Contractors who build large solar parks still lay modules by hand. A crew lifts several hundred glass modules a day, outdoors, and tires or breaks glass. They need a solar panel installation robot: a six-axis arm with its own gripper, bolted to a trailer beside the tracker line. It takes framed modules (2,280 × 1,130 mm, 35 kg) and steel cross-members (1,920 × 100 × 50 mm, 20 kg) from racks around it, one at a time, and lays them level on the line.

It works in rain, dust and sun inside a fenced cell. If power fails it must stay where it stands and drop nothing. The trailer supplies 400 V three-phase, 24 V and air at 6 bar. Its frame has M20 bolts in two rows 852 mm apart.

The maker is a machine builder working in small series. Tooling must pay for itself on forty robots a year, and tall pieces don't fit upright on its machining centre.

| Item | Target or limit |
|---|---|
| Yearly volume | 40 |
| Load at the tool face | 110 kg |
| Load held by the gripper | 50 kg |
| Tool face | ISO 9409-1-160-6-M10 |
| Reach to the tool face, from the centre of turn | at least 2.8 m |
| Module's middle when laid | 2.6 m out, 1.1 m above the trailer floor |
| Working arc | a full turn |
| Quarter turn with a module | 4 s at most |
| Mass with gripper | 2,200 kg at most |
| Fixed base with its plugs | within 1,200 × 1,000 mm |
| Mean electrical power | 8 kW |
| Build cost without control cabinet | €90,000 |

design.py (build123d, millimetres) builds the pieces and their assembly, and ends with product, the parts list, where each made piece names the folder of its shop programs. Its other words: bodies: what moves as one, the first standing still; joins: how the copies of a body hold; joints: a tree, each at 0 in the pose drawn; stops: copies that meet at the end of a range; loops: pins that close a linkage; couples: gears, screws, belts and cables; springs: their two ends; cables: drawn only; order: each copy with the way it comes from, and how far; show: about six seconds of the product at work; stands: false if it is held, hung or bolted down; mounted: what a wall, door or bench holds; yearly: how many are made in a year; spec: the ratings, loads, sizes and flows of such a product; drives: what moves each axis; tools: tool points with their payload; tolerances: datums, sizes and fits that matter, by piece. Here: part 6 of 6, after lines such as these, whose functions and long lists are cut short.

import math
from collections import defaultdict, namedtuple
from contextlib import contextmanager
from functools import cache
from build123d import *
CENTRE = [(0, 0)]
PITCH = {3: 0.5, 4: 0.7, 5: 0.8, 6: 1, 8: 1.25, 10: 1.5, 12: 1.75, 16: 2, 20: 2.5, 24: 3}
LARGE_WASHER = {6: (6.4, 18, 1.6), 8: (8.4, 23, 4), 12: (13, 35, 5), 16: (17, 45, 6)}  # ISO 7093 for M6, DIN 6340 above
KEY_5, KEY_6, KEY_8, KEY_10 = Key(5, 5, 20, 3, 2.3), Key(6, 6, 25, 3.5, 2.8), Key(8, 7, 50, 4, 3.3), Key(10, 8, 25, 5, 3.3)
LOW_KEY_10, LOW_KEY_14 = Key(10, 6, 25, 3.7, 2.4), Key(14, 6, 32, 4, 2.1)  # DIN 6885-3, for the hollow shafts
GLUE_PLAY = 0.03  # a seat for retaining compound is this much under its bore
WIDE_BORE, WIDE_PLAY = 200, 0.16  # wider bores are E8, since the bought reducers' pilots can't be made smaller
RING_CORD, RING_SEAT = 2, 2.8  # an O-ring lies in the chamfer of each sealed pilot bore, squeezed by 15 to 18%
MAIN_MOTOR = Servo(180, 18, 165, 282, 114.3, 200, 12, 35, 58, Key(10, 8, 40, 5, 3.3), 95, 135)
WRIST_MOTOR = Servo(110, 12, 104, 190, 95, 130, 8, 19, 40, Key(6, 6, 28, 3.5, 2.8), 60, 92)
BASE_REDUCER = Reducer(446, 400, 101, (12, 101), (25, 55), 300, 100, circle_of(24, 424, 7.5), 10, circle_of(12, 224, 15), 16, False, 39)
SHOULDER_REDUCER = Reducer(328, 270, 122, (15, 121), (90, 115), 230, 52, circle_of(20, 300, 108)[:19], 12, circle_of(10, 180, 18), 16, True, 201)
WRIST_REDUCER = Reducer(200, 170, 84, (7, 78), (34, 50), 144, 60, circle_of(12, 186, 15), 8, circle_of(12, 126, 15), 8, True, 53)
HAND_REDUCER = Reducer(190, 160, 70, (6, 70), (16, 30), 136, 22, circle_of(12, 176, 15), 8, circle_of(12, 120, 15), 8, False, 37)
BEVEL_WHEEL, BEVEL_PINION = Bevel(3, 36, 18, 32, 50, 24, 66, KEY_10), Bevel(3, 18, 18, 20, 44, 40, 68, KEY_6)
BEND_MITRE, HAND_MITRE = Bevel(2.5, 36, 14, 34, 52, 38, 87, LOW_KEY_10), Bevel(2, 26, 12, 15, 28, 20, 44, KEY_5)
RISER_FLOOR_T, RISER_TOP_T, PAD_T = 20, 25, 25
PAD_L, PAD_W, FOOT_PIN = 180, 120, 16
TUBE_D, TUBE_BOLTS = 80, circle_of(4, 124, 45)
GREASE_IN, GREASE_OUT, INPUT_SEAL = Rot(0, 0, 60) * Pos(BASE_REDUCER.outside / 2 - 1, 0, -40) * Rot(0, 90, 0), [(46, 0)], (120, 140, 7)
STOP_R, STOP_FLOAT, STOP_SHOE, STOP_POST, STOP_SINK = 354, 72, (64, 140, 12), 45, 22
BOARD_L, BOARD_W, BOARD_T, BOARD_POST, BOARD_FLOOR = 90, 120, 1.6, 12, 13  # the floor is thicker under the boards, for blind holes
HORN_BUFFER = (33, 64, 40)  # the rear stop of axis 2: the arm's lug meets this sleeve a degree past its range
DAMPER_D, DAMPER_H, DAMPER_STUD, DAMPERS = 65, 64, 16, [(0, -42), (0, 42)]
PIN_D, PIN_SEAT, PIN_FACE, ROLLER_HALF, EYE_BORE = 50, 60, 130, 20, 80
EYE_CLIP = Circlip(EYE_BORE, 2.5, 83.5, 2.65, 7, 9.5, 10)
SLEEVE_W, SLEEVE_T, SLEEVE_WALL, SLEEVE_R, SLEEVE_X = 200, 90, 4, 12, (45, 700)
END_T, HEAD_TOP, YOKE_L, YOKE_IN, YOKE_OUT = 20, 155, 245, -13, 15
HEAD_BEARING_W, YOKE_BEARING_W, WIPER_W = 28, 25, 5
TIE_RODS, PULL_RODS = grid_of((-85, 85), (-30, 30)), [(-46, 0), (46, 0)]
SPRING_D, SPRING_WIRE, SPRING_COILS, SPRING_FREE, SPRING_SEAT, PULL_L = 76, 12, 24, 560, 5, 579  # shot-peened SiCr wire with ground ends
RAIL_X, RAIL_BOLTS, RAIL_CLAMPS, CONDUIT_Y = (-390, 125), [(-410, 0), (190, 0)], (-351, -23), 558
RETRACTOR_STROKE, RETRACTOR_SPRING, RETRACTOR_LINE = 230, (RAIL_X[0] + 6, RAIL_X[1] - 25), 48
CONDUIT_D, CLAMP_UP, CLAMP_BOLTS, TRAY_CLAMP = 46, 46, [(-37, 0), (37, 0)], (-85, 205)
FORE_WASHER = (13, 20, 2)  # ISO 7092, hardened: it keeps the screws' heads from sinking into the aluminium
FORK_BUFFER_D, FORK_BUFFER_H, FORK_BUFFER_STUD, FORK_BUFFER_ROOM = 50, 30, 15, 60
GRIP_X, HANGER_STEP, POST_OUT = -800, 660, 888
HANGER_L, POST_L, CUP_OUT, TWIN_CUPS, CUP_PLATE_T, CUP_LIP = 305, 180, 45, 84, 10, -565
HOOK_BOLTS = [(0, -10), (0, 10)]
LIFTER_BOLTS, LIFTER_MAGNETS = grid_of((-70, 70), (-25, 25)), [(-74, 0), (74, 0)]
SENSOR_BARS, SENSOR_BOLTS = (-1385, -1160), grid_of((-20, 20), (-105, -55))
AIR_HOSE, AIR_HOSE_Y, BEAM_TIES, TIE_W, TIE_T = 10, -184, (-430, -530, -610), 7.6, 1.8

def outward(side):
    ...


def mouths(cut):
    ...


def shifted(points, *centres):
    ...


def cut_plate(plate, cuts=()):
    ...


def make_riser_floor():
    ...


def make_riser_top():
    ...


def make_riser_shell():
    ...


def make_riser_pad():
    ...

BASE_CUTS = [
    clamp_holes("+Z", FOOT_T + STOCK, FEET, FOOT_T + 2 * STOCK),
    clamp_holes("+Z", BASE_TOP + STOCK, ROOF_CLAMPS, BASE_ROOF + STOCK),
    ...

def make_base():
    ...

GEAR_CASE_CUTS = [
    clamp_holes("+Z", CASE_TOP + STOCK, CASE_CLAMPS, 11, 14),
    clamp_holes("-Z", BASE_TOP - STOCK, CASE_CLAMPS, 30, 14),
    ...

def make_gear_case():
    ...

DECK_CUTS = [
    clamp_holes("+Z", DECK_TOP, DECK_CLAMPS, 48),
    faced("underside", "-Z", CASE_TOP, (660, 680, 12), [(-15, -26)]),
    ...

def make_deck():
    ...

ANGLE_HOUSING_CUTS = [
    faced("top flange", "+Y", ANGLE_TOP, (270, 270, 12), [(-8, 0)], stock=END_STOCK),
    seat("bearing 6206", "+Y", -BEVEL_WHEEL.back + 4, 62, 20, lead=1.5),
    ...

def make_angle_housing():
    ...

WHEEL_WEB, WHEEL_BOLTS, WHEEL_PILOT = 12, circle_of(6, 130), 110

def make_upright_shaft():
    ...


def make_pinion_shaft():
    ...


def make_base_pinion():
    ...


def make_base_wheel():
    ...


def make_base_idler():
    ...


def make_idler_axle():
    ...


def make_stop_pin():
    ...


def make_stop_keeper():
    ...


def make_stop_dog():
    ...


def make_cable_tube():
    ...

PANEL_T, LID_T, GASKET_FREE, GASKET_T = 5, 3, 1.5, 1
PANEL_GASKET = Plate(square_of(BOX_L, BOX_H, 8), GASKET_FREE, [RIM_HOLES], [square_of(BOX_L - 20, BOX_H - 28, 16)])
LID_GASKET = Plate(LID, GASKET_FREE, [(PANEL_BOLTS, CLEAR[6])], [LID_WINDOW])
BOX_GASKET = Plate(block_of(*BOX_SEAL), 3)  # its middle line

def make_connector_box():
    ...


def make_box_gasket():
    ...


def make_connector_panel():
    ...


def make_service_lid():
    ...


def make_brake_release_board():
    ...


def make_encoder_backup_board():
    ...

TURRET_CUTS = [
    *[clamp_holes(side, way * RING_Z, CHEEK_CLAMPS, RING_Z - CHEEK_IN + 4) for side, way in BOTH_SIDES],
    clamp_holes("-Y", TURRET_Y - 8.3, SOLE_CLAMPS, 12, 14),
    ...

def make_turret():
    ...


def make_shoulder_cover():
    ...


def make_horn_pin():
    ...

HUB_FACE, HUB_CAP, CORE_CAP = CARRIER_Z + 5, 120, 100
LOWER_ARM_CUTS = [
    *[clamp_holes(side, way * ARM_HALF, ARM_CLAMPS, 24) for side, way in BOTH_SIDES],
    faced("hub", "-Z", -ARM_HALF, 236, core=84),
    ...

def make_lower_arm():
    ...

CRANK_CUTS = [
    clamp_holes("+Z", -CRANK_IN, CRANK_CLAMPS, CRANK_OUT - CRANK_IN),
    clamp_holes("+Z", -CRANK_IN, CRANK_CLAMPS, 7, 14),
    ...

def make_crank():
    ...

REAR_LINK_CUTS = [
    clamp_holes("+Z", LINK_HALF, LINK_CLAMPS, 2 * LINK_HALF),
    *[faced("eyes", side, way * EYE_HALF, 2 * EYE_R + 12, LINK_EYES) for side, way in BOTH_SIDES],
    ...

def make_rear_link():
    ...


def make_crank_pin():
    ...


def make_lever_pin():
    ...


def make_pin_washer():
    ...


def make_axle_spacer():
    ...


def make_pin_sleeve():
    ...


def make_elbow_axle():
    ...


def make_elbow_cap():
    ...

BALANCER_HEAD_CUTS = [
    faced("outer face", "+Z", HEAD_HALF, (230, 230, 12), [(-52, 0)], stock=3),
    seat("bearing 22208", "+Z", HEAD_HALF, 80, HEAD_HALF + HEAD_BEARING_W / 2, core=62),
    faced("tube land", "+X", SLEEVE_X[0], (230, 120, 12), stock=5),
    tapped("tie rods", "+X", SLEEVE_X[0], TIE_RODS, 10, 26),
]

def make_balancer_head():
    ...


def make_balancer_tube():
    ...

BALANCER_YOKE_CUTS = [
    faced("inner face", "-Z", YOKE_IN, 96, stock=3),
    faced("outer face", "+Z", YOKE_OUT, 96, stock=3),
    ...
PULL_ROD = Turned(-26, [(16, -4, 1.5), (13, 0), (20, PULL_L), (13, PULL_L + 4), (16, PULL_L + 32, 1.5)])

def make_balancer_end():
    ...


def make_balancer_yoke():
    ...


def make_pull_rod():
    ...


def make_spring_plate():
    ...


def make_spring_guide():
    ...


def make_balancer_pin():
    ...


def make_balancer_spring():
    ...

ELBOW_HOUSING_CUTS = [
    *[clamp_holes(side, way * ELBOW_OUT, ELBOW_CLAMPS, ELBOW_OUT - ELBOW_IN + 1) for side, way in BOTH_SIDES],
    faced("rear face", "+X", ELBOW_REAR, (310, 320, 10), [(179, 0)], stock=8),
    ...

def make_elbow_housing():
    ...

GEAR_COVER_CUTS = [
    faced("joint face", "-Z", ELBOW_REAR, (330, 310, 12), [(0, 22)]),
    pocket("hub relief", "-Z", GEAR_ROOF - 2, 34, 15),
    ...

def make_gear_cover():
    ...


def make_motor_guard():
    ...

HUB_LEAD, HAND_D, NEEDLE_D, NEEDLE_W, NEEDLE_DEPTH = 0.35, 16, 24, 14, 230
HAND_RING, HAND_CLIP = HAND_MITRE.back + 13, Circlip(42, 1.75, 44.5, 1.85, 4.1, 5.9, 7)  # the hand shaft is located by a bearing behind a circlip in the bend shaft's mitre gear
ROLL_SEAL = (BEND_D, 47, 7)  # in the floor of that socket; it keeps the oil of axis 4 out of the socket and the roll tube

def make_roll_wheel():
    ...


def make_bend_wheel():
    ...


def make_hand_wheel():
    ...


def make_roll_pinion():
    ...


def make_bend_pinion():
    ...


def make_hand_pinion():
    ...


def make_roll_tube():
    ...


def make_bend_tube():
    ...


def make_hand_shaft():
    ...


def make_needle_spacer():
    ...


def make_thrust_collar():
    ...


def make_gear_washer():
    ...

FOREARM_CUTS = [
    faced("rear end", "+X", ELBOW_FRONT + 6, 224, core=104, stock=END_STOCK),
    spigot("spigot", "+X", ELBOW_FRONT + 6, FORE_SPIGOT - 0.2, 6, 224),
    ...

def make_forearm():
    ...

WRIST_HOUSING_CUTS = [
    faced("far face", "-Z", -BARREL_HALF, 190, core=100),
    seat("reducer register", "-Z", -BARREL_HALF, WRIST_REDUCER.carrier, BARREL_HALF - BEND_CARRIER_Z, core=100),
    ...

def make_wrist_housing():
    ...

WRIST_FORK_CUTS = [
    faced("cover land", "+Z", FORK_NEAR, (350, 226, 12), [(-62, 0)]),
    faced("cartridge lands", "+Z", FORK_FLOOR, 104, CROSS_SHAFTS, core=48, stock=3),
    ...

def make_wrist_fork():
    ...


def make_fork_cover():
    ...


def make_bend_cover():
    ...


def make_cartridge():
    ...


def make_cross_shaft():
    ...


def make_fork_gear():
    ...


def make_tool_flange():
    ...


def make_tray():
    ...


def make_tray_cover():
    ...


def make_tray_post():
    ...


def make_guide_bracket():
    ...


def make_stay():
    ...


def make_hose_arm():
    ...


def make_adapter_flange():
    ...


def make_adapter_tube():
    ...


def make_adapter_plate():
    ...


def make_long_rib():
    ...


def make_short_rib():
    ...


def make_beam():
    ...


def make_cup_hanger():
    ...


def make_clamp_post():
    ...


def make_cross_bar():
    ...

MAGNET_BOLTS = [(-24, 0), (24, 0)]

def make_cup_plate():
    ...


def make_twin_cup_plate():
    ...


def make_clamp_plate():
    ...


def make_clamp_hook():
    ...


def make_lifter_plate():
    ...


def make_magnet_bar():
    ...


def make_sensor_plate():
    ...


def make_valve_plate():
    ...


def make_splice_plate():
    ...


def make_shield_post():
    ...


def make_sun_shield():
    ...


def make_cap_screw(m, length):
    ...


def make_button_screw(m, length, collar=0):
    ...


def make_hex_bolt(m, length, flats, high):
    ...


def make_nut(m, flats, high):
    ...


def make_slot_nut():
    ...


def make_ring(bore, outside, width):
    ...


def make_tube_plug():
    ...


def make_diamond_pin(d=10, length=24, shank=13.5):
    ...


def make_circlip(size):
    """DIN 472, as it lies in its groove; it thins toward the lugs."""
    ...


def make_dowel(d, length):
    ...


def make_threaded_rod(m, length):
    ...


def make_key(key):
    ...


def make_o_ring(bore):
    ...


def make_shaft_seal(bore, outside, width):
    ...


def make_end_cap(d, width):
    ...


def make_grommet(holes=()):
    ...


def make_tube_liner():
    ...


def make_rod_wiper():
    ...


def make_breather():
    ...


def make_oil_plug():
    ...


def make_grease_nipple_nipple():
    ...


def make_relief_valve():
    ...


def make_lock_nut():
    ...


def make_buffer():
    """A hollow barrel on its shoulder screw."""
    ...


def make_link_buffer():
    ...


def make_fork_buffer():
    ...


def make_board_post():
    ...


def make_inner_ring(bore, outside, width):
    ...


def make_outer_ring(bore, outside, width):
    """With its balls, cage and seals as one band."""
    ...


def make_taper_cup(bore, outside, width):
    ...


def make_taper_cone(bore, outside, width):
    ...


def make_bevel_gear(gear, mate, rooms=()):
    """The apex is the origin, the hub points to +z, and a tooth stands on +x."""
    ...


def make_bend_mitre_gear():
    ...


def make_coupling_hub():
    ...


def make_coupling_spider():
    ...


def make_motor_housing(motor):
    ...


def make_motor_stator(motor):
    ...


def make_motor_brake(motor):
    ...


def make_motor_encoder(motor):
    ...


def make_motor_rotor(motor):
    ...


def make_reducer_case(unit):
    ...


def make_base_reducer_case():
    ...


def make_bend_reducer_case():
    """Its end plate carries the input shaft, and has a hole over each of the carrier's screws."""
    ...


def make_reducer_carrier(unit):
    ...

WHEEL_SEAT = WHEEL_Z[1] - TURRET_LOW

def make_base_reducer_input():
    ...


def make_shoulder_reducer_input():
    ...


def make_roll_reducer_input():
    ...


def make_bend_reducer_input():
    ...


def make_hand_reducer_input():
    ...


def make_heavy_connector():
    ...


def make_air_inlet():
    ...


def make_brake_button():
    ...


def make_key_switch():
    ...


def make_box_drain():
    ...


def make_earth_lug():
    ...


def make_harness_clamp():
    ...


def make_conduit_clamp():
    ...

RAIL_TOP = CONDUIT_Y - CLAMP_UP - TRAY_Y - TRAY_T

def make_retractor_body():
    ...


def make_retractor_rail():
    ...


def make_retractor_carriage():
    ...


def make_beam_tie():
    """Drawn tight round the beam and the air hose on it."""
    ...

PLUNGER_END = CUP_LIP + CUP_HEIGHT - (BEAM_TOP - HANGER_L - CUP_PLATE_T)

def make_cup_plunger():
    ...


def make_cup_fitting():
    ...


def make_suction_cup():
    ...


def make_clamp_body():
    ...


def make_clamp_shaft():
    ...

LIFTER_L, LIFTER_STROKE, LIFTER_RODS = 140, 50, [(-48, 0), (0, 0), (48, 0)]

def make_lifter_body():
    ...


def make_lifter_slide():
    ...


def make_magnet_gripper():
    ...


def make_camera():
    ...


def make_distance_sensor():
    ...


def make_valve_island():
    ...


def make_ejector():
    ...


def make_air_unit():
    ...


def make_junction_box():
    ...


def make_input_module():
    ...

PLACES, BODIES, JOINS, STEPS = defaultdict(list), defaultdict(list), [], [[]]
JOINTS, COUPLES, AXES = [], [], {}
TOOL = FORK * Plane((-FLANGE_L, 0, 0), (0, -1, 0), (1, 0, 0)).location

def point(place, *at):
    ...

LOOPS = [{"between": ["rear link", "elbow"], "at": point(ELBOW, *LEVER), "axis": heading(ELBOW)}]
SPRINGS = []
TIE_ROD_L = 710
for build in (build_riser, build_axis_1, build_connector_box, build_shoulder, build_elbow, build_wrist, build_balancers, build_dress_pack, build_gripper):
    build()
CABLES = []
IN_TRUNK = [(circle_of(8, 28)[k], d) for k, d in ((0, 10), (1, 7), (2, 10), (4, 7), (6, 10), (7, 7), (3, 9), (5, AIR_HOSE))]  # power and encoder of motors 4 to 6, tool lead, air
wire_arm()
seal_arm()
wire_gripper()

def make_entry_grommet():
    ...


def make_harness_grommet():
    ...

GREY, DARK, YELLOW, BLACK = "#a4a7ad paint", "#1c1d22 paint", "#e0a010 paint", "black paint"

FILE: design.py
MADE = [
    ("ductile iron", GREY, "Base, Gear case, Deck, Angle housing, Turret, Lower arm, Crank, Balancer yoke, Wrist housing"),
    ("cast steel", GREY, "Rear link"),
    ("aluminium A356", GREY, "Connector box, Balancer head, Elbow housing, Gear cover, Forearm, Wrist fork, Fork cover"),
    ("mild steel S235", GREY, "Riser floor, Riser shell, Riser top, Riser pad, Connector panel, Service lid, Tray, Stay, Guide bracket"),
    ("mild steel S235", DARK, "Motor guard, Hose arm, Clamp hook"),
    ("steel C45", GREY, "Shoulder cover, Stop keeper"),
    ("steel C45", DARK, "Tool flange"),
    ("steel C45", "blackened steel", "Stop pin"),
    ("alloy steel 42CrMo4", "blackened steel", "Stop dog, Horn pin"),
    ("steel C45", "steel", "Pin sleeve, Pin washer, Gear washer, Spring plate"),
    ("steel C45", "chrome", "Cartridge, Cable tube, Axle spacer"),
    ("alloy steel 42CrMo4", "steel", "Upright shaft, Pinion shaft, Crank pin, Lever pin, Balancer pin, Cross shaft, Idler axle, Thrust collar"),
    ("alloy steel 42CrMo4", "chrome", "Pull rod, Elbow axle"),
    ("case-hardening steel 16MnCr5", "steel", "Base wheel, Base idler, Base pinion, Roll wheel, Bend wheel, Hand wheel, Roll pinion, Bend pinion, Hand pinion, Fork gear"),
    ("structural steel S355", "chrome", "Roll tube, Bend tube"),
    ("structural steel S355", "steel", "Needle spacer"),
    ("hardened shaft steel", "steel", "Hand shaft"),
    ("spring steel", "blackened steel", "Balancer spring"),
    ("acetal (POM)", "white plastic", "Spring guide"),
    ("aluminium 6061-T6", GREY, "Elbow cap, Bend cover"),
    ("aluminium 6061-T6", DARK, "Balancer end"),
    ("aluminium 6063-T6", DARK, "Balancer tube"),
    ("aluminium 6061-T6", YELLOW, "Adapter flange, Adapter tube, Adapter plate, Long rib, Short rib"),
    ("aluminium 6063-T6", "aluminium", "Beam, Cup hanger, Clamp post, Cross bar"),
    ("aluminium 6061-T6", "aluminium", "Tray post, Cup plate, Twin cup plate, Clamp plate, Lifter plate, Magnet bar, Sensor plate, Valve plate, Shield post"),
    ("aluminium 6061-T6", "#8d8a88 paint", "Splice plate"),
    ("aluminium 5052-H32", "#e6e0d4 paint", "Sun shield"),
    ("aluminium 5052-H32", "#a8ab94 paint", "Tray cover"),
    ("FR4", "green plastic", "Brake release board, Encoder backup board"),
]
PIECES = {name: {"folder": name.lower().replace(" ", "_"), "material": material, "finish": finish} for material, finish, names in MADE for name in names.split(", ")}


def threads(points, m, start, end, male=False, pitch=None):
    return [{"male": male, "d": m, "pitch": pitch or PITCH[m], "from": [x, y, start], "to": [x, y, end]} for x, y in points]


def buy(name, bought, material=None, finish=None, grams=None, **more):
    PIECES[name] = {key: value for key, value in dict(bought=bought, material=material, finish=finish, grams=grams, **more).items() if value}


PIECES["Pull rod"]["threads"] = threads(CENTRE, 16, -4, PULL_ROD.start, True) + threads(CENTRE, 16, PULL_L + 4, PULL_ROD.outside[-1][1], True)
PIECES["Balancer head"]["threads"] = [{"male": False, "d": 10, "pitch": 1.5, "from": [SLEEVE_X[0], y, z], "to": [SLEEVE_X[0] - 26, y, z]} for y, z in TIE_RODS]
PIECES["Balancer yoke"]["threads"] = [{"male": False, "d": 16, "pitch": 2, "from": [-YOKE_L, y, z], "to": [28 - YOKE_L, y, z]} for y, z in PULL_RODS]

STANDARDS = {"Screw": "ISO4762", "Button screw": "ISO7380", "Bolt": "ISO4017"}
for piece in PLACES:
    kind, _, size = piece.partition(",")[0].rpartition(" ")
    if kind in STANDARDS:
        buy(piece, f"{STANDARDS[kind]} {size}")
    elif kind == "O-ring":
        buy(piece, f"ORING {size}x{RING_CORD}")
for m, (_, outside, thickness) in LARGE_WASHER.items():
    buy(f"Washer M{m}", f"{'heavy washer DIN6340' if m > 6 else 'large washer ISO7093'} M{m}, {outside} x {thickness}, zinc steel", "hardened steel" if m > 6 else "mild steel", "zinc steel")
for key in (KEY_5, KEY_6, KEY_8, KEY_10, LOW_KEY_10, LOW_KEY_14):
    buy(f"Key {key.w}x{key.h}x{key.length}", f"parallel key DIN6885 A {key.w} x {key.h} x {key.length}, steel C45", "steel C45", "steel")
buy("Collar screw M8x55", "button head screw with collar, ISO 7380-2, M8 x 55, 10.9", "steel", "zinc steel", 26, threads=threads(CENTRE, 8, 0, -55, True))
buy("Washer M24", "ISO7089 M24")
buy("Small washer M12", "small washer ISO7092 M12, {1} x {2}, 300 HV, zinc steel".format(*FORE_WASHER), "hardened steel", "zinc steel")
buy("Slot nut", "sliding T-nut M8 for slot 10, steel", "mild steel", "zinc steel", 17.7, threads=threads(CENTRE, 8, 3.5, -7.5))
buy("Nut M10", "ISO4032 M10")
buy("Nut M16", "ISO4032 M16")
buy("Tie rod", f"ROD M10x{TIE_ROD_L}")
buy("Dowel", "ISO2338 10x24")
buy("Diamond pin", "diamond locating pin 10 x 24, shank m6, head e8, hardened", "hardened steel", "ground steel")
buy("Foot dowel", f"ISO2338 {FOOT_PIN}x40")
buy("Foot diamond pin", f"diamond locating pin {FOOT_PIN} x 40, shank m6, head e8, hardened", "hardened steel", "ground steel")
for piece, clip, grams in (("Bore circlip", EYE_CLIP, 24), ("Bore circlip 42", HAND_CLIP, 5.4)):
    buy(piece, f"bore circlip DIN 472 {clip.bore} x {clip.thickness}, groove {clip.groove} x {clip.slot}", "spring steel", "blackened steel", grams, flexible=True)
buy("Lock nut", "self-locking bearing lock nut KM 11, M55 x 2", "steel", "steel", 160, threads=threads(CENTRE, 55, 0, 11, pitch=2))
buy("Oil plug", "magnetic screw plug M16 with bonded seal", "steel", "zinc steel", 24, threads=threads(CENTRE, 16, 0, -12, True))
buy("Breather plug", "filler and breather plug M16 with rain cap and bonded seal", "steel", "zinc steel", 55, threads=threads(CENTRE, 16, 0, -12, True))
buy("Grease nipple", "grease nipple M6, DIN 71412 A, straight", "zinc steel", "zinc steel", 3.1, threads=threads(CENTRE, 6, 0, -5.5, True))
buy("Grease relief valve", "grease relief valve M6, opens at 0.2 bar", "zinc steel", "zinc steel", 5, threads=threads(CENTRE, 6, 0, -5.5, True))
buy("Board post", f"hexagon standoff M3 x {BOARD_POST}, male and female", "brass", "nickel", 3, threads=threads(CENTRE, 3, 0, -6, True) + threads(CENTRE, 3, BOARD_POST, BOARD_POST - 7))

BEARINGS = {  # kind, bore, outside, width, grams
    6004: ("sealed ball bearing", 20, 42, 12, 69), 6007: ("sealed ball bearing", 35, 62, 14, 160), 6206: ("ball bearing", 30, 62, 16, 200), 6302: ("sealed ball bearing", 15, 42, 13, 82),
    3207: ("double row angular contact ball bearing", 35, 72, 27, 440), 61812: ("sealed ball bearing", 60, 78, 10, 110), 61910: ("sealed ball bearing", 50, 72, 12, 140),
    22206: ("sealed spherical roller bearing", 30, 62, YOKE_BEARING_W, 340), 22208: ("sealed spherical roller bearing", 40, 80, HEAD_BEARING_W, 570),
    32012: ("taper roller bearing", 60, 95, 23, 590),
    "NNF5010": ("sealed double row cylindrical roller bearing", PIN_D, EYE_BORE, 2 * ROLLER_HALF, 760),
}
for number, (kind, bore, outside, width, grams) in BEARINGS.items():
    for ring, share in zip(("inner", "outer"), (0.6, 0.4) if "taper" in kind else (0.25, 0.75)):
        buy(f"Bearing {number} {ring} ring", f"{kind} {number}, {bore} x {outside} x {width}", "bearing steel 100Cr6", "ground steel", grams * share)
buy("Needle bearing", f"sealed needle roller bearing RNA4901-2RS, {HAND_D} x {NEEDLE_D} x {NEEDLE_W}, greased for life", "bearing steel 100Cr6", "ground steel", 18)
buy("Rod bush", "wrapped plain bush 20 x 23 x 15, PTFE lined", "bronze", "bronze", 11)
buy("Rod wiper", "rod wiper 20 x 28 x 5, nbr in a steel case", "rubber NBR", "black rubber", 4)
SEALS = {35: (62, 7), 50: (68, 8), 60: (80, 8), 70: (85, 8), 80: (100, 10)}
for bore, (outside, width) in SEALS.items():
    buy(f"Shaft seal {bore}", f"rotary shaft seal {bore} x {outside} x {width}, type A, nbr", "rubber NBR", "black rubber", bore / 2)
buy("Shaft seal 35x47", "rotary shaft seal {} x {} x {}, type A, nbr".format(*ROLL_SEAL), "rubber NBR", "black rubber", 8)
for d in (80, CORE_CAP, HUB_CAP):
    buy(f"End cap {d}", f"sealing end cap {d}, steel in nbr", "rubber NBR", GREY, d / 2)
for piece, bought, grams in (("Stop buffer", "buffer sleeve 60 x 44 x 100", 160), ("Cable grommet", "split cable grommet for a 72 bore, pierced to grip each lead", 42), ("Blind grommet", "blind grommet for a 72 bore", 45)):
    buy(piece, bought, "rubber EPDM", "black rubber", grams)
POLYURETHANE = "weatherproof polyurethane 95 Shore A"
buy("Horn buffer", "buffer sleeve {1} x {0} x {2}, {3}".format(*HORN_BUFFER, POLYURETHANE), "rubber PU", "black rubber", 110)
buy("Link buffer", f"buffer block 120 x 44 x 42 with steel inserts, {POLYURETHANE}", "rubber PU", "black rubber", 300)
buy("Fork buffer", f"round buffer {FORK_BUFFER_D} x {FORK_BUFFER_H} with stud M10, {POLYURETHANE}", "rubber PU", "black rubber", 95, threads=threads(CENTRE, 10, 0, -FORK_BUFFER_STUD, True))
buy("Tube plug", "ribbed end plug for tube 25 x 2", "rubber EPDM", "black rubber", 6)
buy("Arm buffer", f"elastomer profile damper {DAMPER_D} x {DAMPER_H}, 27 stroke, 470 J, with screw M12", "TPE", "black rubber", 170, threads=threads(CENTRE, 12, 0, -DAMPER_STUD, True))

for kind, bought, masses in (
    ("Main", "AC servo motor 400 V, 6 kW, 28 N m, 72 N m peak, 4000 rpm, with shaft oil seal, 24 V spring brake 48 N m and multi-turn absolute encoder", (5200, 11500, 5600, 2900, 250)),
    ("Wrist", "AC servo motor 400 V, 2 kW, 8 N m, 22 N m peak, 4500 rpm, with shaft oil seal, 24 V spring brake 14 N m and multi-turn absolute encoder", (1500, 3300, 1600, 800, 250)),
):
    for part, material, finish, grams in zip(("housing", "stator", "rotor", "brake", "encoder"), ("aluminium", "steel", "steel", "steel", "aluminium"), (BLACK, "copper", "steel", "blackened steel", "aluminium"), masses):
        buy(f"{kind} motor {part}", bought, material, finish, grams)
for kind, bought, masses in (
    ("Base", "hollow cycloidal reducer 39:1, 3,150 N m, 7,850 N m peak, sealed main bearings for 20,000 N m", (40000, 35000, 4500)),
    ("Shoulder", "cycloidal reducer 201:1, 4,900 N m, 12,250 N m peak, sealed main bearings for 11,000 N m", (21000, 33500, 1300)),
    ("Roll", "hollow cycloidal reducer 53:1, 1,100 N m, 2,750 N m peak, sealed main bearings for 2,900 N m", (5000, 6700, 1100)),
    ("Bend", "cycloidal reducer 53:1, 1,100 N m, 2,750 N m peak, sealed main bearings for 2,900 N m", (5400, 6700, 1200)),
    ("Hand", "cycloidal reducer 37:1, 780 N m, 1,950 N m peak, sealed main bearings for 2,150 N m", (4300, 4800, 300)),
):
    for part, grams in zip(("case", "carrier", "input"), masses):
        buy(f"{kind} reducer {part}", bought, "steel", GREY if part == "case" and kind not in ("Base", "Hand") else "blackened steel", grams)
buy("Base reducer seal", PIECES["Base reducer case"]["bought"], "rubber NBR", "black rubber", 45)
PIECES["Base reducer case"]["threads"] = [{"male": False, "d": 6, "pitch": PITCH[6], "from": point(GREASE_IN), "to": point(GREASE_IN, 0, 0, -8)}]
PIECES["Wrist motor rotor"]["threads"] = threads(CENTRE, WRIST_MOTOR.screw, -WRIST_MOTOR.reach, 20 - WRIST_MOTOR.reach)
PIECES["Base reducer carrier"]["threads"] = threads(BASE_REDUCER.carrier_holes, 16, 0, -32) + threads(TUBE_BOLTS, 6, 0, -12)
PIECES["Base reducer input"]["threads"] = threads(WHEEL_BOLTS, 8, WHEEL_SEAT, WHEEL_SEAT + 18)
PIECES["Hand reducer carrier"]["threads"] = threads(HAND_REDUCER.carrier_holes, 8, 0, -16)
for piece, gear, ratio in (("Base bevel wheel", BEVEL_WHEEL, 2), ("Base bevel pinion", BEVEL_PINION, 2), ("Bend mitre gear", BEND_MITRE, 1), ("Hand mitre gear", HAND_MITRE, 1)):
    buy(piece, f"hardened and lapped bevel gear {ratio}:1, module {gear.module}, {gear.teeth} teeth, finish-bored {gear.bore} with keyway", "hardened steel", "steel")
buy("Coupling hub", f"hub of a backlash-free jaw coupling, size 38 short, finish-bored {MAIN_MOTOR.shaft} with keyway", "aluminium", "aluminium", 330)
buy("Coupling spider", "spider of a backlash-free jaw coupling, size 38, polyurethane 92 Shore A, 190 N m, oil-proof", "TPU", "#d8b020 plastic", 36)

buy("Base connector", "heavy-duty connector size 24 B, 500 V 35 A, keyed, bulkhead socket with hood", "aluminium", "#45484f paint", 750)
buy("Air inlet", "bulkhead push-in fitting M16 x 1 for 10 mm hose", "brass", "nickel", 45, threads=threads(CENTRE, 16, 0, -24, True, 1))
buy("Air inlet nut", "hex lock nut M16x1, 19 across flats, 2.5 high", "brass", "nickel", 3, threads=threads(CENTRE, 16, 0, 2.5, pitch=1))
buy("Brake button", "sealed push button M12 x 0.75, sunk, momentary, IP67, 24 V", "stainless steel", "stainless steel", 9, threads=threads(CENTRE, 12, 0, -14, True, 0.75))
buy("Button nut", "hex lock nut M12x0.75, 14 across flats, 2 high", "brass", "nickel", 1, threads=threads(CENTRE, 12, 0, 2, pitch=0.75))
buy("Brake key switch", "sealed key switch M19 x 1, spring return, 1 NO, IP67, 24 V", "stainless steel", "stainless steel", 35, threads=threads(CENTRE, 19, 0, -16, True, 1))
buy("Key switch nut", "hex lock nut M19x1, 22 across flats, 3 high", "brass", "nickel", 3, threads=threads(CENTRE, 19, 0, 3, pitch=1))
buy("Box drain", "enclosure breather drain M16 with sealing ring, IP66", "PA6", "black plastic", 6, threads=threads(CENTRE, 16, 0, -12, True))
buy("Box gasket", f"die-cut box gasket, closed-cell EPDM foam, {BOX_GASKET.thickness} thick", "EPDM foam", "black rubber", 2)
buy("Earth lug", "toothed earth ring terminal M6 for 10 mm2", "copper", "tin", 5)
for piece, grams in (("Panel gasket", 5), ("Lid gasket", 4)):
    buy(piece, f"die-cut {piece.lower()}, closed-cell EPDM foam, {GASKET_FREE} thick", "EPDM foam", "black rubber", grams)
buy("Entry grommet", "split cable entry block 126 x 84, pierced to grip each lead", "rubber EPDM", "black rubber", 190)
buy("Harness grommet", "split cable seal for a 68 bore, pierced to grip each lead", "rubber EPDM", "black rubber", 100)
buy("Tube liner", "bell-mouthed cable bush for a 68 bore", "TPU", "black plastic", 35)
buy("Harness clamp", "split block clamp for a 38 to 40 bundle, with foot", "PA6", "black plastic", 110)
buy("Conduit clamp", "conduit clamp for size 48, with foot", "PA6", "black plastic", 140)
buy("Beam tie", f"cable tie {TIE_W} x 450, weatherproof nylon, 540 N", "PA6", "black plastic", 6)
RETRACTOR = f"dress pack retractor, rail 515 long, {RETRACTOR_STROKE} stroke, with compression spring 2.5 x 32 x 580, 45 coils"
buy("Retractor body", RETRACTOR, "aluminium", "aluminium", 3200)
buy("Retractor spring", RETRACTOR, "stainless steel", "stainless steel", 170)
for (piece, grams), x in zip((("Retractor rail", 1000), ("Retractor carriage", 550)), RAIL_CLAMPS):
    buy(piece, RETRACTOR, "aluminium", "#b4b848 paint", grams, threads=threads(shifted(CLAMP_BOLTS, (x, 0)), 6, RAIL_TOP, RAIL_TOP - 10))
buy("Cup plunger", "sprung level compensator M16, G1/4, 15 stroke", "stainless steel", "stainless steel", 110, threads=threads(CENTRE, 16, 0, 30, True) + threads(CENTRE, 13.16, PLUNGER_END, PLUNGER_END + 11, pitch=1.337))
buy("Suction cup fitting", "vacuum suction cup 80 mm, flat, nitrile, G1/4 male, 200 N at 60 kPa", "brass", "nickel", 25, threads=threads(CENTRE, 13.16, 0, 9.5, True, 1.337))
buy("Suction cup", "vacuum suction cup 80 mm, flat, nitrile, G1/4 male, 200 N at 60 kPa", "nitrile rubber", "black rubber", 28, flexible=True)
buy("Clamp body", "pneumatic swing clamp cylinder, bore 40, 180 degrees, 14 N m at 6 bar, toggle-locked when shut, with end sensors", "aluminium", "#77787a paint", 1700)
buy("Clamp shaft", PIECES["Clamp body"]["bought"], "steel", "steel", 350, threads=threads(HOOK_BOLTS, 6, 38, 27))
buy("Lifter body", "guided air cylinder 40 x 50, with end sensors", "aluminium", "#3a3638 paint", 2400, threads=threads(LIFTER_BOLTS, 8, 0, -18))
buy("Lifter slide", PIECES["Lifter body"]["bought"], "steel", "steel", 1300, threads=threads(MAGNET_BOLTS, 8, -LIFTER_L - 16, -LIFTER_L - 3))
buy("Magnet gripper", "air-switched magnetic gripper 70, 290 N, single-acting, holds without air", "aluminium", "#3a3638 paint", 750, threads=threads(CENTRE, 8, 0, -14))
buy("Camera", "industrial camera with light, IP67, 24 V 6 W", "aluminium", "#55504e paint", 650, threads=threads(SENSOR_BOLTS, 6, 0, 12))
buy("Distance sensor", "laser distance sensor, IP67, 24 V 2 W", "aluminium", "#55504e paint", 280, threads=threads(SENSOR_BOLTS, 6, 0, 12))
buy("Valve island", "valve island, nine solenoid valves: three 5/2 bistable, two 3/2 normally open, two 3/2 and two 2/2 normally closed, 24 V 9 W", "aluminium", "#6d6464 paint", 1900)
buy("Vacuum ejector", "vacuum ejector, 85 kPa, with check valve, blow-off port and vacuum switch, 24 V 2 W", "aluminium", "#6d6464 paint", 480)
buy("Air regulator", "filter regulator G3/8 with gauge", "aluminium", "#c9cac6 paint", 800)
buy("Junction box", "junction box with fieldbus node and fuses, IP65, 24 V 4 A", "aluminium", "#3a3230 paint", 1800)
buy("Input module", "sensor input module, 8 x M12, IP67, 24 V", "PA6", "black plastic", 260)


def copies(name, piece):
    return [place * piece for place in PLACES[name]]


if __name__ == "__main__":
    assembly = Compound(children=[
        *copies("Riser floor", make_riser_floor()),  # Riser floor
        *copies("Riser shell", make_riser_shell()),  # Riser shell
        *copies("Riser top", make_riser_top()),  # Riser top
        *copies("Riser pad", make_riser_pad()),  # Riser pad
        *copies("Foot dowel", make_dowel(FOOT_PIN, 40)),  # Foot dowel
        *copies("Foot diamond pin", make_diamond_pin(FOOT_PIN, 40, PAD_T - 0.5)),  # Foot diamond pin
        *copies("Base", make_base()),  # Base
        *copies("Washer M24", make_ring(25, 44, 4)),  # Washer M24
        *copies("Bolt M24x90", make_hex_bolt(24, 90, 36, 15)),  # Bolt M24x90
        *copies("Dowel", make_dowel(10, 24)),  # Dowel
        *copies("Diamond pin", make_diamond_pin()),  # Diamond pin
        *copies("Connector box", make_connector_box()),  # Connector box
        *copies("Box gasket", make_box_gasket()),  # Box gasket
        *copies("Box drain", make_box_drain()),  # Box drain
        *copies("Screw M6x16", make_cap_screw(6, 16)),  # Screw M6x16
        *copies("Board post", make_board_post()),  # Board post
        *copies("Brake release board", make_brake_release_board()),  # Brake release board
        *copies("Encoder backup board", make_encoder_backup_board()),  # Encoder backup board
        *copies("Screw M3x6", make_cap_screw(3, 6)),  # Screw M3x6
        *copies("Earth lug", make_earth_lug()),  # Earth lug
        *copies("Entry grommet", make_entry_grommet()),  # Entry grommet
        *copies("Panel gasket", cut_plate(PANEL_GASKET)),  # Panel gasket
        *copies("Connector panel", make_connector_panel()),  # Connector panel
        *copies("Air inlet", make_air_inlet()),  # Air inlet
        *copies("Air inlet nut", make_nut(16, 19, 2.5)),  # Air inlet nut
        *copies("Button screw M6x16, thread lock", make_button_screw(6, 16)),  # Button screw M6x16, thread lock
        *copies("Lid gasket", cut_plate(LID_GASKET)),  # Lid gasket
        *copies("Service lid", make_service_lid()),  # Service lid
        *copies("Brake button", make_brake_button()),  # Brake button
        *copies("Button nut", make_nut(12, 14, 2)),  # Button nut
        *copies("Brake key switch", make_key_switch()),  # Brake key switch
        *copies("Key switch nut", make_nut(19, 22, 3)),  # Key switch nut
        *copies("Button screw M6x20, thread lock", make_button_screw(6, 20)),  # Button screw M6x20, thread lock
        *copies("Base connector", make_heavy_connector()),  # Base connector
        *copies("Screw M4x10", make_cap_screw(4, 10)),  # Screw M4x10
        *copies("Angle housing", make_angle_housing()),  # Angle housing
        *copies("Oil plug", make_oil_plug()),  # Oil plug
        *copies("Upright shaft", make_upright_shaft()),  # Upright shaft
        *copies("Key 10x8x25", make_key(KEY_10)),  # Key 10x8x25
        *copies("Base bevel wheel", make_bevel_gear(BEVEL_WHEEL, BEVEL_PINION)),  # Base bevel wheel
        *copies("Bearing 6206 inner ring", make_inner_ring(*BEARINGS[6206][1:4])),  # Bearing 6206 inner ring
        *copies("Bearing 6206 outer ring", make_outer_ring(*BEARINGS[6206][1:4])),  # Bearing 6206 outer ring
        *copies("Key 8x7x50", make_key(KEY_8)),  # Key 8x7x50
        *copies("Pinion shaft", make_pinion_shaft()),  # Pinion shaft
        *copies("Bearing 3207 inner ring", make_inner_ring(*BEARINGS[3207][1:4])),  # Bearing 3207 inner ring
        *copies("Bearing 3207 outer ring", make_outer_ring(*BEARINGS[3207][1:4])),  # Bearing 3207 outer ring
        *copies("Key 6x6x25", make_key(KEY_6)),  # Key 6x6x25
        *copies("Base bevel pinion", make_bevel_gear(BEVEL_PINION, BEVEL_WHEEL)),  # Base bevel pinion
        *copies("Coupling hub", make_coupling_hub()),  # Coupling hub
        *copies("Coupling spider", make_coupling_spider()),  # Coupling spider
        *copies("Washer M6", make_ring(*LARGE_WASHER[6])),  # Washer M6
        *copies("Button screw M6x12, thread lock", make_button_screw(6, 12)),  # Button screw M6x12, thread lock
        *copies("O-ring 114", make_o_ring(114)),  # O-ring 114
        *copies("Main motor rotor", make_motor_rotor(MAIN_MOTOR)),  # Main motor rotor
        *copies("Main motor stator", make_motor_stator(MAIN_MOTOR)),  # Main motor stator
        *copies("Main motor housing", make_motor_housing(MAIN_MOTOR)),  # Main motor housing
        *copies("Main motor brake", make_motor_brake(MAIN_MOTOR)),  # Main motor brake
        *copies("Main motor encoder", make_motor_encoder(MAIN_MOTOR)),  # Main motor encoder
        *copies("Screw M12x35, thread lock", make_cap_screw(12, 35)),  # Screw M12x35, thread lock
        *copies("Gear case", make_gear_case()),  # Gear case
        *copies("Idler axle", make_idler_axle()),  # Idler axle
        *copies("Screw M12x40, thread lock", make_cap_screw(12, 40)),  # Screw M12x40, thread lock
        *copies("Screw M12x40", make_cap_screw(12, 40)),  # Screw M12x40
        *copies("Screw M16x65, thread lock", make_cap_screw(16, 65)),  # Screw M16x65, thread lock
        *copies("Shaft seal 80", make_shaft_seal(80, *SEALS[80])),  # Shaft seal 80
        *copies("Base pinion", make_base_pinion()),  # Base pinion
        *copies("Washer M12", make_ring(*LARGE_WASHER[12])),  # Washer M12
        *copies("Screw M12x25, thread lock", make_cap_screw(12, 25)),  # Screw M12x25, thread lock
        *copies("Base idler", make_base_idler()),  # Base idler
        *copies("Washer M16", make_ring(*LARGE_WASHER[16])),  # Washer M16
        *copies("Screw M16x30, thread lock", make_cap_screw(16, 30)),  # Screw M16x30, thread lock
        *copies("Deck", make_deck()),  # Deck
        *copies("Screw M12x70", make_cap_screw(12, 70)),  # Screw M12x70
        *copies("Breather plug", make_breather()),  # Breather plug
        *copies("O-ring 400", make_o_ring(400)),  # O-ring 400
        *copies("Base reducer case", make_base_reducer_case()),  # Base reducer case
        *copies("Base reducer carrier", make_reducer_carrier(BASE_REDUCER)),  # Base reducer carrier
        *copies("Base reducer input", make_base_reducer_input()),  # Base reducer input
        *copies("Base reducer seal", make_shaft_seal(*INPUT_SEAL)),  # Base reducer seal
        *copies("Grease nipple", make_grease_nipple_nipple()),  # Grease nipple
        *copies("Base wheel", make_base_wheel()),  # Base wheel
        *copies("Screw M8x25, thread lock", make_cap_screw(8, 25)),  # Screw M8x25, thread lock
        *copies("Screw M10x50", make_cap_screw(10, 50)),  # Screw M10x50
        *copies("Cable tube", make_cable_tube()),  # Cable tube
        *copies("Tube liner", make_tube_liner()),  # Tube liner
        *copies("Grease relief valve", make_relief_valve()),  # Grease relief valve
        *copies("Harness grommet", make_harness_grommet()),  # Harness grommet
        *copies("Stop pin", make_stop_pin()),  # Stop pin
        *copies("Stop keeper", make_stop_keeper()),  # Stop keeper
        *copies("Stop buffer", make_ring(STOP_POST - 1, 60, 100)),  # Stop buffer
        *copies("Turret", make_turret()),  # Turret
        *copies("Screw M16x70", make_cap_screw(16, 70)),  # Screw M16x70
        *copies("Stop dog", make_stop_dog()),  # Stop dog
        *copies("Arm buffer", make_buffer()),  # Arm buffer
        *copies("Horn pin", make_horn_pin()),  # Horn pin
        *copies("Horn buffer", make_ring(*HORN_BUFFER)),  # Horn buffer
        *copies("Lower arm", make_lower_arm()),  # Lower arm
        *copies("End cap 120", make_end_cap(HUB_CAP, 12)),  # End cap 120
        *copies("Link buffer", make_link_buffer()),  # Link buffer
        *copies("Screw M8x30", make_cap_screw(8, 30)),  # Screw M8x30
        *copies("Blind grommet", make_grommet()),  # Blind grommet
        *copies("End cap 100", make_end_cap(CORE_CAP, 12)),  # End cap 100
        *copies("Crank", make_crank()),  # Crank
        *copies("Crank pin", make_crank_pin()),  # Crank pin
        *copies("Rear link", make_rear_link()),  # Rear link
        *copies("Bearing NNF5010 inner ring", make_inner_ring(*BEARINGS["NNF5010"][1:4])),  # Bearing NNF5010 inner ring
        *copies("Bearing NNF5010 outer ring", make_outer_ring(*BEARINGS["NNF5010"][1:4])),  # Bearing NNF5010 outer ring
        *copies("Bore circlip", make_circlip(EYE_CLIP)),  # Bore circlip
        *copies("Pin washer", make_pin_washer()),  # Pin washer
        *copies("Screw M16x35, thread lock", make_cap_screw(16, 35)),  # Screw M16x35, thread lock
        *copies("Shoulder reducer case", make_reducer_case(SHOULDER_REDUCER)),  # Shoulder reducer case
        *copies("Shoulder reducer carrier", make_reducer_carrier(SHOULDER_REDUCER)),  # Shoulder reducer carrier
        *copies("Shoulder reducer input", make_shoulder_reducer_input()),  # Shoulder reducer input
        *copies("Screw M16x130, thread lock", make_cap_screw(16, 130)),  # Screw M16x130, thread lock
        *copies("O-ring 270", make_o_ring(270)),  # O-ring 270
        *copies("Shoulder cover", make_shoulder_cover()),  # Shoulder cover
        *copies("Screw M12x65", make_cap_screw(12, 65)),  # Screw M12x65
        *copies("Balancer pin", make_balancer_pin()),  # Balancer pin
        *copies("Elbow housing", make_elbow_housing()),  # Elbow housing
        *copies("Elbow axle", make_elbow_axle()),  # Elbow axle
        *copies("Axle spacer", make_axle_spacer()),  # Axle spacer
        *copies("Shaft seal 70", make_shaft_seal(70, *SEALS[70])),  # Shaft seal 70
        *copies("Bearing 32012 inner ring", make_taper_cone(*BEARINGS[32012][1:4])),  # Bearing 32012 inner ring
        *copies("Bearing 32012 outer ring", make_taper_cup(*BEARINGS[32012][1:4])),  # Bearing 32012 outer ring
        *copies("Lock nut", make_lock_nut()),  # Lock nut
        *copies("Elbow cap", make_elbow_cap()),  # Elbow cap
        *copies("Screw M6x20", make_cap_screw(6, 20)),  # Screw M6x20
        *copies("Shaft seal 50", make_shaft_seal(50, *SEALS[50])),  # Shaft seal 50
        *copies("Pin sleeve", make_pin_sleeve()),  # Pin sleeve
        *copies("Lever pin", make_lever_pin()),  # Lever pin
        *copies("Forearm", make_forearm()),  # Forearm
        *copies("Small washer M12", make_ring(*FORE_WASHER)),  # Small washer M12
        *copies("Screw M12x50", make_cap_screw(12, 50)),  # Screw M12x50
        *copies("O-ring 170", make_o_ring(170)),  # O-ring 170
        *copies("Wrist housing", make_wrist_housing()),  # Wrist housing
        *copies("Bearing 6007 inner ring", make_inner_ring(*BEARINGS[6007][1:4])),  # Bearing 6007 inner ring
        *copies("Bearing 6007 outer ring", make_outer_ring(*BEARINGS[6007][1:4])),  # Bearing 6007 outer ring
        *copies("Roll reducer case", make_reducer_case(WRIST_REDUCER)),  # Roll reducer case
        *copies("Roll reducer carrier", make_reducer_carrier(WRIST_REDUCER)),  # Roll reducer carrier
        *copies("Roll reducer input", make_roll_reducer_input()),  # Roll reducer input
        *copies("Shaft seal 35x47", make_shaft_seal(*ROLL_SEAL)),  # Shaft seal 35x47
        *copies("Screw M8x90, thread lock", make_cap_screw(8, 90)),  # Screw M8x90, thread lock
        *copies("Roll tube", make_roll_tube()),  # Roll tube
        *copies("Key 14x6x32", make_key(LOW_KEY_14)),  # Key 14x6x32
        *copies("Bearing 61910 inner ring", make_inner_ring(*BEARINGS[61910][1:4])),  # Bearing 61910 inner ring
        *copies("Bearing 61910 outer ring", make_outer_ring(*BEARINGS[61910][1:4])),  # Bearing 61910 outer ring
        *copies("Roll wheel", make_roll_wheel()),  # Roll wheel
        *copies("Bend tube", make_bend_tube()),  # Bend tube
        *copies("Needle bearing", make_ring(HAND_D + 0.04, NEEDLE_D - GLUE_PLAY, NEEDLE_W)),  # Needle bearing
        *copies("Needle spacer", make_needle_spacer()),  # Needle spacer
        *copies("Shaft seal 35", make_shaft_seal(35, *SEALS[35])),  # Shaft seal 35
        *copies("Key 10x6x25", make_key(LOW_KEY_10)),  # Key 10x6x25
        *copies("Bend wheel", make_bend_wheel()),  # Bend wheel
        *copies("Bend mitre gear", make_bend_mitre_gear()),  # Bend mitre gear
        *copies("Bearing 6302 inner ring", make_inner_ring(*BEARINGS[6302][1:4])),  # Bearing 6302 inner ring
        *copies("Bearing 6302 outer ring", make_outer_ring(*BEARINGS[6302][1:4])),  # Bearing 6302 outer ring
        *copies("Bore circlip 42", make_circlip(HAND_CLIP)),  # Bore circlip 42
        *copies("Hand shaft", make_hand_shaft()),  # Hand shaft
        *copies("Thrust collar", make_thrust_collar()),  # Thrust collar
        *copies("Key 5x5x20", make_key(KEY_5)),  # Key 5x5x20
        *copies("Hand mitre gear", make_bevel_gear(HAND_MITRE, HAND_MITRE)),  # Hand mitre gear
        *copies("End cap 80", make_end_cap(80, 10)),  # End cap 80
        *copies("Hand wheel", make_hand_wheel()),  # Hand wheel
        *copies("Gear washer", make_gear_washer()),  # Gear washer
        *copies("Gear cover", make_gear_cover()),  # Gear cover
        *copies("Screw M8x60", make_cap_screw(8, 60)),  # Screw M8x60
        *copies("O-ring 95", make_o_ring(95)),  # O-ring 95
        *copies("Wrist motor rotor", make_motor_rotor(WRIST_MOTOR)),  # Wrist motor rotor
        *copies("Wrist motor stator", make_motor_stator(WRIST_MOTOR)),  # Wrist motor stator
        *copies("Wrist motor housing", make_motor_housing(WRIST_MOTOR)),  # Wrist motor housing
        *copies("Wrist motor brake", make_motor_brake(WRIST_MOTOR)),  # Wrist motor brake
        *copies("Wrist motor encoder", make_motor_encoder(WRIST_MOTOR)),  # Wrist motor encoder
        *copies("Roll pinion", make_roll_pinion()),  # Roll pinion
        *copies("Washer M8", make_ring(*LARGE_WASHER[8])),  # Washer M8
        *copies("Screw M8x60, thread lock", make_cap_screw(8, 60)),  # Screw M8x60, thread lock
        *copies("Bend pinion", make_bend_pinion()),  # Bend pinion
        *copies("Screw M8x40, thread lock", make_cap_screw(8, 40)),  # Screw M8x40, thread lock
        *copies("Hand pinion", make_hand_pinion()),  # Hand pinion
        *copies("Screw M8x20, thread lock", make_cap_screw(8, 20)),  # Screw M8x20, thread lock
        *copies("Bearing 61812 inner ring", make_inner_ring(*BEARINGS[61812][1:4])),  # Bearing 61812 inner ring
        *copies("Bearing 61812 outer ring", make_outer_ring(*BEARINGS[61812][1:4])),  # Bearing 61812 outer ring
        *copies("Shaft seal 60", make_shaft_seal(60, *SEALS[60])),  # Shaft seal 60
        *copies("Wrist fork", make_wrist_fork()),  # Wrist fork
        *copies("Fork buffer", make_fork_buffer()),  # Fork buffer
        *copies("Bend reducer case", make_bend_reducer_case()),  # Bend reducer case
        *copies("Bend reducer carrier", make_reducer_carrier(WRIST_REDUCER)),  # Bend reducer carrier
        *copies("Bend reducer input", make_bend_reducer_input()),  # Bend reducer input
        *copies("Bend cover", make_bend_cover()),  # Bend cover
        *copies("Screw M8x80", make_cap_screw(8, 80)),  # Screw M8x80
        *copies("Cross shaft", make_cross_shaft()),  # Cross shaft
        *copies("Bearing 6004 inner ring", make_inner_ring(*BEARINGS[6004][1:4])),  # Bearing 6004 inner ring
        *copies("Bearing 6004 outer ring", make_outer_ring(*BEARINGS[6004][1:4])),  # Bearing 6004 outer ring
        *copies("Cartridge", make_cartridge()),  # Cartridge
        *copies("Screw M6x20, thread lock", make_cap_screw(6, 20)),  # Screw M6x20, thread lock
        *copies("Fork gear", make_fork_gear()),  # Fork gear
        *copies("Fork cover", make_fork_cover()),  # Fork cover
        *copies("O-ring 160", make_o_ring(160)),  # O-ring 160
        *copies("Hand reducer case", make_reducer_case(HAND_REDUCER)),  # Hand reducer case
        *copies("Hand reducer carrier", make_reducer_carrier(HAND_REDUCER)),  # Hand reducer carrier
        *copies("Hand reducer input", make_hand_reducer_input()),  # Hand reducer input
        *copies("Tool flange", make_tool_flange()),  # Tool flange
        *copies("Balancer yoke", make_balancer_yoke()),  # Balancer yoke
        *copies("Pull rod", make_pull_rod()),  # Pull rod
        *copies("Balancer end", make_balancer_end()),  # Balancer end
        *copies("Rod bush", make_ring(20.1, 23, END_T - WIPER_W)),  # Rod bush
        *copies("Rod wiper", make_rod_wiper()),  # Rod wiper
        *copies("Spring guide", make_spring_guide()),  # Spring guide
        *copies("Balancer spring", make_balancer_spring()),  # Balancer spring
        *copies("Spring plate", make_spring_plate()),  # Spring plate
        *copies("Nut M16", make_nut(16, 24, 14.8)),  # Nut M16
        *copies("Balancer tube", make_balancer_tube()),  # Balancer tube
        *copies("Balancer head", make_balancer_head()),  # Balancer head
        *copies("Tie rod", make_threaded_rod(10, TIE_ROD_L)),  # Tie rod
        *copies("Nut M10", make_nut(10, 16, 8.4)),  # Nut M10
        *copies("Bearing 22208 inner ring", make_inner_ring(*BEARINGS[22208][1:4])),  # Bearing 22208 inner ring
        *copies("Bearing 22208 outer ring", make_outer_ring(*BEARINGS[22208][1:4])),  # Bearing 22208 outer ring

        *copies("Bearing 22206 inner ring", make_inner_ring(*BEARINGS[22206][1:4])),  # Bearing 22206 inner ring
        *copies("Bearing 22206 outer ring", make_outer_ring(*BEARINGS[22206][1:4])),  # Bearing 22206 outer ring
        *copies("Screw M12x60, thread lock", make_cap_screw(12, 60)),  # Screw M12x60, thread lock
        *copies("Motor guard", make_motor_guard()),  # Motor guard
        *copies("Screw M8x20", make_cap_screw(8, 20)),  # Screw M8x20
        *copies("Harness clamp", make_harness_clamp()),  # Harness clamp
        *copies("Tray post", make_tray_post()),  # Tray post
        *copies("Tray", make_tray()),  # Tray
        *copies("Stay", make_stay()),  # Stay
        *copies("Guide bracket", make_guide_bracket()),  # Guide bracket
        *copies("Screw M10x65", make_cap_screw(10, 65)),  # Screw M10x65
        *copies("Screw M8x16, thread lock", make_cap_screw(8, 16)),  # Screw M8x16, thread lock
        *copies("Tube plug", make_tube_plug()),  # Tube plug
        *copies("Retractor body", make_retractor_body()),  # Retractor body
        *copies("Retractor rail", make_retractor_rail()),  # Retractor rail
        *copies("Retractor carriage", make_retractor_carriage()),  # Retractor carriage
        *copies("Retractor spring", make_ring(27, 32, RETRACTOR_SPRING[1] - RETRACTOR_SPRING[0])),  # Retractor spring
        *copies("Tray cover", make_tray_cover()),  # Tray cover
        *copies("Screw M6x16, thread lock", make_cap_screw(6, 16)),  # Screw M6x16, thread lock
        *copies("Conduit clamp", make_conduit_clamp()),  # Conduit clamp
        *copies("Adapter plate", make_adapter_plate()),  # Adapter plate
        *copies("Adapter tube", make_adapter_tube()),  # Adapter tube
        *copies("Long rib", make_long_rib()),  # Long rib
        *copies("Short rib", make_short_rib()),  # Short rib
        *copies("Adapter flange", make_adapter_flange()),  # Adapter flange
        *copies("Screw M10x35", make_cap_screw(10, 35)),  # Screw M10x35
        *copies("Hose arm", make_hose_arm()),  # Hose arm
        *copies("Beam", make_beam()),  # Beam
        *copies("Slot nut", make_slot_nut()),  # Slot nut
        *copies("Valve plate", make_valve_plate()),  # Valve plate
        *copies("Valve island", make_valve_island()),  # Valve island
        *copies("Vacuum ejector", make_ejector()),  # Vacuum ejector
        *copies("Air regulator", make_air_unit()),  # Air regulator
        *copies("Shield post", make_shield_post()),  # Shield post
        *copies("Screw M8x16", make_cap_screw(8, 16)),  # Screw M8x16
        *copies("Sun shield", make_sun_shield()),  # Sun shield
        *copies("Button screw M6x12", make_button_screw(6, 12)),  # Button screw M6x12
        *copies("Lifter plate", make_lifter_plate()),  # Lifter plate
        *copies("Lifter body", make_lifter_body()),  # Lifter body
        *copies("Lifter slide", make_lifter_slide()),  # Lifter slide
        *copies("Screw M8x25", make_cap_screw(8, 25)),  # Screw M8x25
        *copies("Magnet bar", make_magnet_bar()),  # Magnet bar
        *copies("Magnet gripper", make_magnet_gripper()),  # Magnet gripper
        *copies("Cross bar", make_cross_bar()),  # Cross bar
        *copies("Collar screw M8x55", make_button_screw(8, 55, collar=18)),  # Collar screw M8x55
        *copies("Sensor plate", make_sensor_plate()),  # Sensor plate
        *copies("Camera", make_camera()),  # Camera
        *copies("Distance sensor", make_distance_sensor()),  # Distance sensor
        *copies("Clamp post", make_clamp_post()),  # Clamp post
        *copies("Clamp plate", make_clamp_plate()),  # Clamp plate
        *copies("Clamp body", make_clamp_body()),  # Clamp body
        *copies("Clamp shaft", make_clamp_shaft()),  # Clamp shaft
        *copies("Clamp hook", make_clamp_hook()),  # Clamp hook
        *copies("Screw M8x200", make_cap_screw(8, 200)),  # Screw M8x200
        *copies("Splice plate", make_splice_plate()),  # Splice plate
        *copies("Cup hanger", make_cup_hanger()),  # Cup hanger
        *copies("Cup plate", make_cup_plate()),  # Cup plate
        *copies("Twin cup plate", make_twin_cup_plate()),  # Twin cup plate
        *copies("Screw M12x35", make_cap_screw(12, 35)),  # Screw M12x35
        *copies("Cup plunger", make_cup_plunger()),  # Cup plunger
        *copies("Suction cup fitting", make_cup_fitting()),  # Suction cup fitting
        *copies("Suction cup", make_suction_cup()),  # Suction cup
        *copies("Input module", make_input_module()),  # Input module
        *copies("Junction box", make_junction_box()),  # Junction box
        *copies("Beam tie", make_beam_tie()),  # Beam tie
        *copies("Cable grommet", make_grommet(IN_TRUNK)),  # Cable grommet
    ])

MOTORS = [(f"{kind} motor stator-{k}", f"{kind} motor rotor-{k}") for kind in ("Main", "Wrist") for k in (1, 2, 3)]
RATINGS = [(3100, 7800, 100), (4750, 12000, 90), (4750, 12000, 110), (1090, 2500, 130), (1080, 2500, 130), (760, 1500, 195)]  # N m rated and peak, degrees a second
BORED = {
    "Base": BASE_CUTS, "Gear case": GEAR_CASE_CUTS, "Deck": DECK_CUTS, "Angle housing": ANGLE_HOUSING_CUTS, "Turret": TURRET_CUTS, "Lower arm": LOWER_ARM_CUTS, "Crank": CRANK_CUTS,
    "Rear link": REAR_LINK_CUTS, "Balancer head": BALANCER_HEAD_CUTS, "Balancer yoke": BALANCER_YOKE_CUTS, "Elbow housing": ELBOW_HOUSING_CUTS, "Gear cover": GEAR_COVER_CUTS,
    "Forearm": FOREARM_CUTS, "Wrist housing": WRIST_HOUSING_CUTS, "Wrist fork": WRIST_FORK_CUTS,
}
# Pin holes lie within 0.06 where they set a gear mesh or the piece is small. On four large castings they only clock, and mastering takes out the 0.03 degrees that this leaves
PIN_ZONES = defaultdict(lambda: 0.06, {"Base": 0.08, "Turret": 0.1, "Lower arm": 0.1, "Forearm": 0.1})
SEAT_ZONES = defaultdict(lambda: 0.12, {"Forearm": 0.15})  # its seats lie a metre apart, and the shafts in it are free at one end


def zone_of(cut, piece):
    """How far a bore's axis may stray."""
    if cut.kind == "ream":
        return PIN_ZONES[piece] if cut.depth < 30 else 0.1
    return 0.2 if cut.size > WIDE_BORE or cut.name == "end cap" else SEAT_ZONES[piece]


def fits_of(piece, cuts):
    bores = [(cut, at - outward(cut.side) * cut.depth / 2) for cut in cuts if cut.kind in ("seat", "ream") for at in mouths(cut)]
    features = [{"at": [round(v, 2) for v in at], "d": cut.size, "size": "JS6" if "bearing" in cut.name else "JS8" if cut.size > WIDE_BORE else "H7", "position": zone_of(cut, piece), "ra": 1.6} for cut, at in bores]
    return {"general": "ISO 2768-mK", "features": features}


COUPLED = {3: "axis 2", 5: "axis 4", 6: "axis 5"}

product = {
    "name": "Solar panel installation robot, six-axis arm with vacuum gripper",
    "yearly": 40,
    "pieces": PIECES,
    "bodies": BODIES,
    # Round dowels and bushes are drawn without the oversize of their press fits
    # Pressed gears and the balancers' outer rings have retaining compound as well as their fit
    # The flat joints of the oil rooms have flange sealant; pull rods, tie rods and their nuts have thread lock
    "joins": JOINS,
    # The controller also limits axes 2 and 3 together, where crank or rear link nears the turret, and axis 6 where hose arm or gripper nears the arm
    # It limits the sum of the wrist's turns to what the retractor pays out. The sprung travel of the cup plungers is no joint here
    "joints": JOINTS,
    "loops": LOOPS,
    "couples": COUPLES,
    "springs": SPRINGS,
    "stops": [  # the buffers of axes 1, 2, 3 and 5 are met only on an overrun, and aren't listed
        *[{"joint": "floating stop", "at": at, "between": ["Stop pin-1", "Deck-1"]} for at in (-STOP_FLOAT, STOP_FLOAT)],
        *[{"joint": "lifter", "at": at, "between": ["Lifter slide-1", "Lifter body-1"]} for at in (0, LIFTER_STROKE)],
        *[{"joint": "retractor", "at": at, "between": ["Retractor carriage-1", "Retractor rail-1"]} for at in (0, RETRACTOR_STROKE)],
    ],
    "drives": [
        *[{"joint": f"axis {k}", "by": list(by), "rated": rated, "peak": peak, "speed": speed, "brake": True, **({"with": COUPLED[k]} if k in COUPLED else {})} for k, (by, (rated, peak, speed)) in enumerate(zip(MOTORS, RATINGS), 1)],
        *[{"joint": name, "by": [f"Clamp body-{k}", f"Clamp shaft-{k}"], "rated": 14, "peak": 14, "speed": 240} for k, name in enumerate(("inner clamp", "outer clamp"), 1)],
        {"joint": "lifter", "by": ["Lifter body-1", "Lifter slide-1"], "rated": 560, "peak": 750, "speed": 200},
    ],
    # The arm is rated 120 kg at its flange; the gripper may take 70 kg of that, which leaves 50 kg at the cups. It carries one of the two loads, never both
    # At 85 kPa the cups give 2,270 N; the vacuum switches release the arm from 80. A module is carried level, and started, turned and stopped at 2 m/s2 at most,
    # so that 50 kg ask 1,000 N on wet glass with a friction of 0.2: from 80 kPa a safety of 2.1, and of 1.07 with one circuit lost. The axes' full speeds are for the empty gripper.
    "tools": [{"on": "Tool flange-1", "at": point(TOOL), "payload_kg": 120}, {"on": "Suction cup-2", "at": point(TOOL, GRIP_X, 0, CUP_LIP), "payload_kg": 50}],
    # Supplies, all from the controller's cabinet through the three base connectors:
    #   400 V three-phase from six drives: motors 1 to 3, 14 A (36 A peak), by 4 mm2 leads; motors 4 to 6, 5 A (14 A peak), by 1.5 mm2 leads.
    #   24 V, 6 A for the brakes: by a pair in each motor's lead. The fused release board is cut off at both poles until the drives' contactors are open
    #   and the key on the lid is held turned; only then does an axis's button feed its brake.
    #   5 V, 1 A for the encoders: through the backup board, whose two 3.6 V cells keep the turn count for 16,000 hours, then by one lead to each motor.
    #   24 V, 4 A, fieldbus and air at 6 bar for the gripper: by the tool lead and the conduit to junction box and regulator, and from there to valves, ejectors, camera and sensors.
    #   Protective earth: from the power connector to the lug on the base, and by a core in each motor's lead and the tool lead to turret, elbow and gripper.
    # The stop buttons are on the cabinet, the pendant and the gates. At a stop or a power cut the drives first slow the arm in 1.7 s, on a 16 kJ buffer in the cabinet
    # if the supply is dead; 2 s after the stop began, drives and brakes are cut in two channels. The gates unlock once the arm stands, and the check valves keep the vacuum.
    "cables": CABLES,
    "tolerances": {name: fits_of(name, cuts) for name, cuts in BORED.items()},
    "order": STEPS[0],
    "show": [  # played faster than the robot works: with a module on the cups the quarter turn takes 4 s
        {"move": {"axis 1": -50, "axis 2": 48, "axis 5": -43, "axis 6": -50, "lifter": 45, "retractor": 30}, "seconds": 0.9},
        {"move": {"axis 2": 44, "axis 5": -39, "lifter": 0, "inner clamp": 180, "outer clamp": 180}, "seconds": 0.8},
        {"move": {"axis 1": 0, "axis 6": 0, "retractor": 0}, "seconds": 1.4},
        {"move": {"axis 2": 52, "axis 3": -4, "axis 5": -51, "inner clamp": 0, "outer clamp": 0}, "seconds": 0.8},
        {"move": {"axis 1": -90, "axis 2": 30, "axis 3": 12, "axis 4": 25, "axis 5": -60, "axis 6": 90, "retractor": 130}, "seconds": 1.4},
        {"move": {"axis 2": 48, "axis 3": 0, "axis 4": 0, "axis 5": -43, "retractor": 60}, "seconds": 0.6},
        {"move": {"axis 1": 0, "axis 2": 44, "axis 3": 2, "axis 5": -37, "axis 6": 0, "retractor": 0}, "seconds": 2.6},
        {"move": {"axis 2": 52, "axis 3": -4, "axis 5": -51}, "seconds": 1},
    ],
    "stands": False,
    "mounted": ["Riser floor-1"],  # bolted to the trailer's frame inside a fenced cell; trailer, fence, line and cabinet are left out
    "spec": {"grams": 1695000, "volts": 400, "watts": 8000, "use": "outdoor"},
}
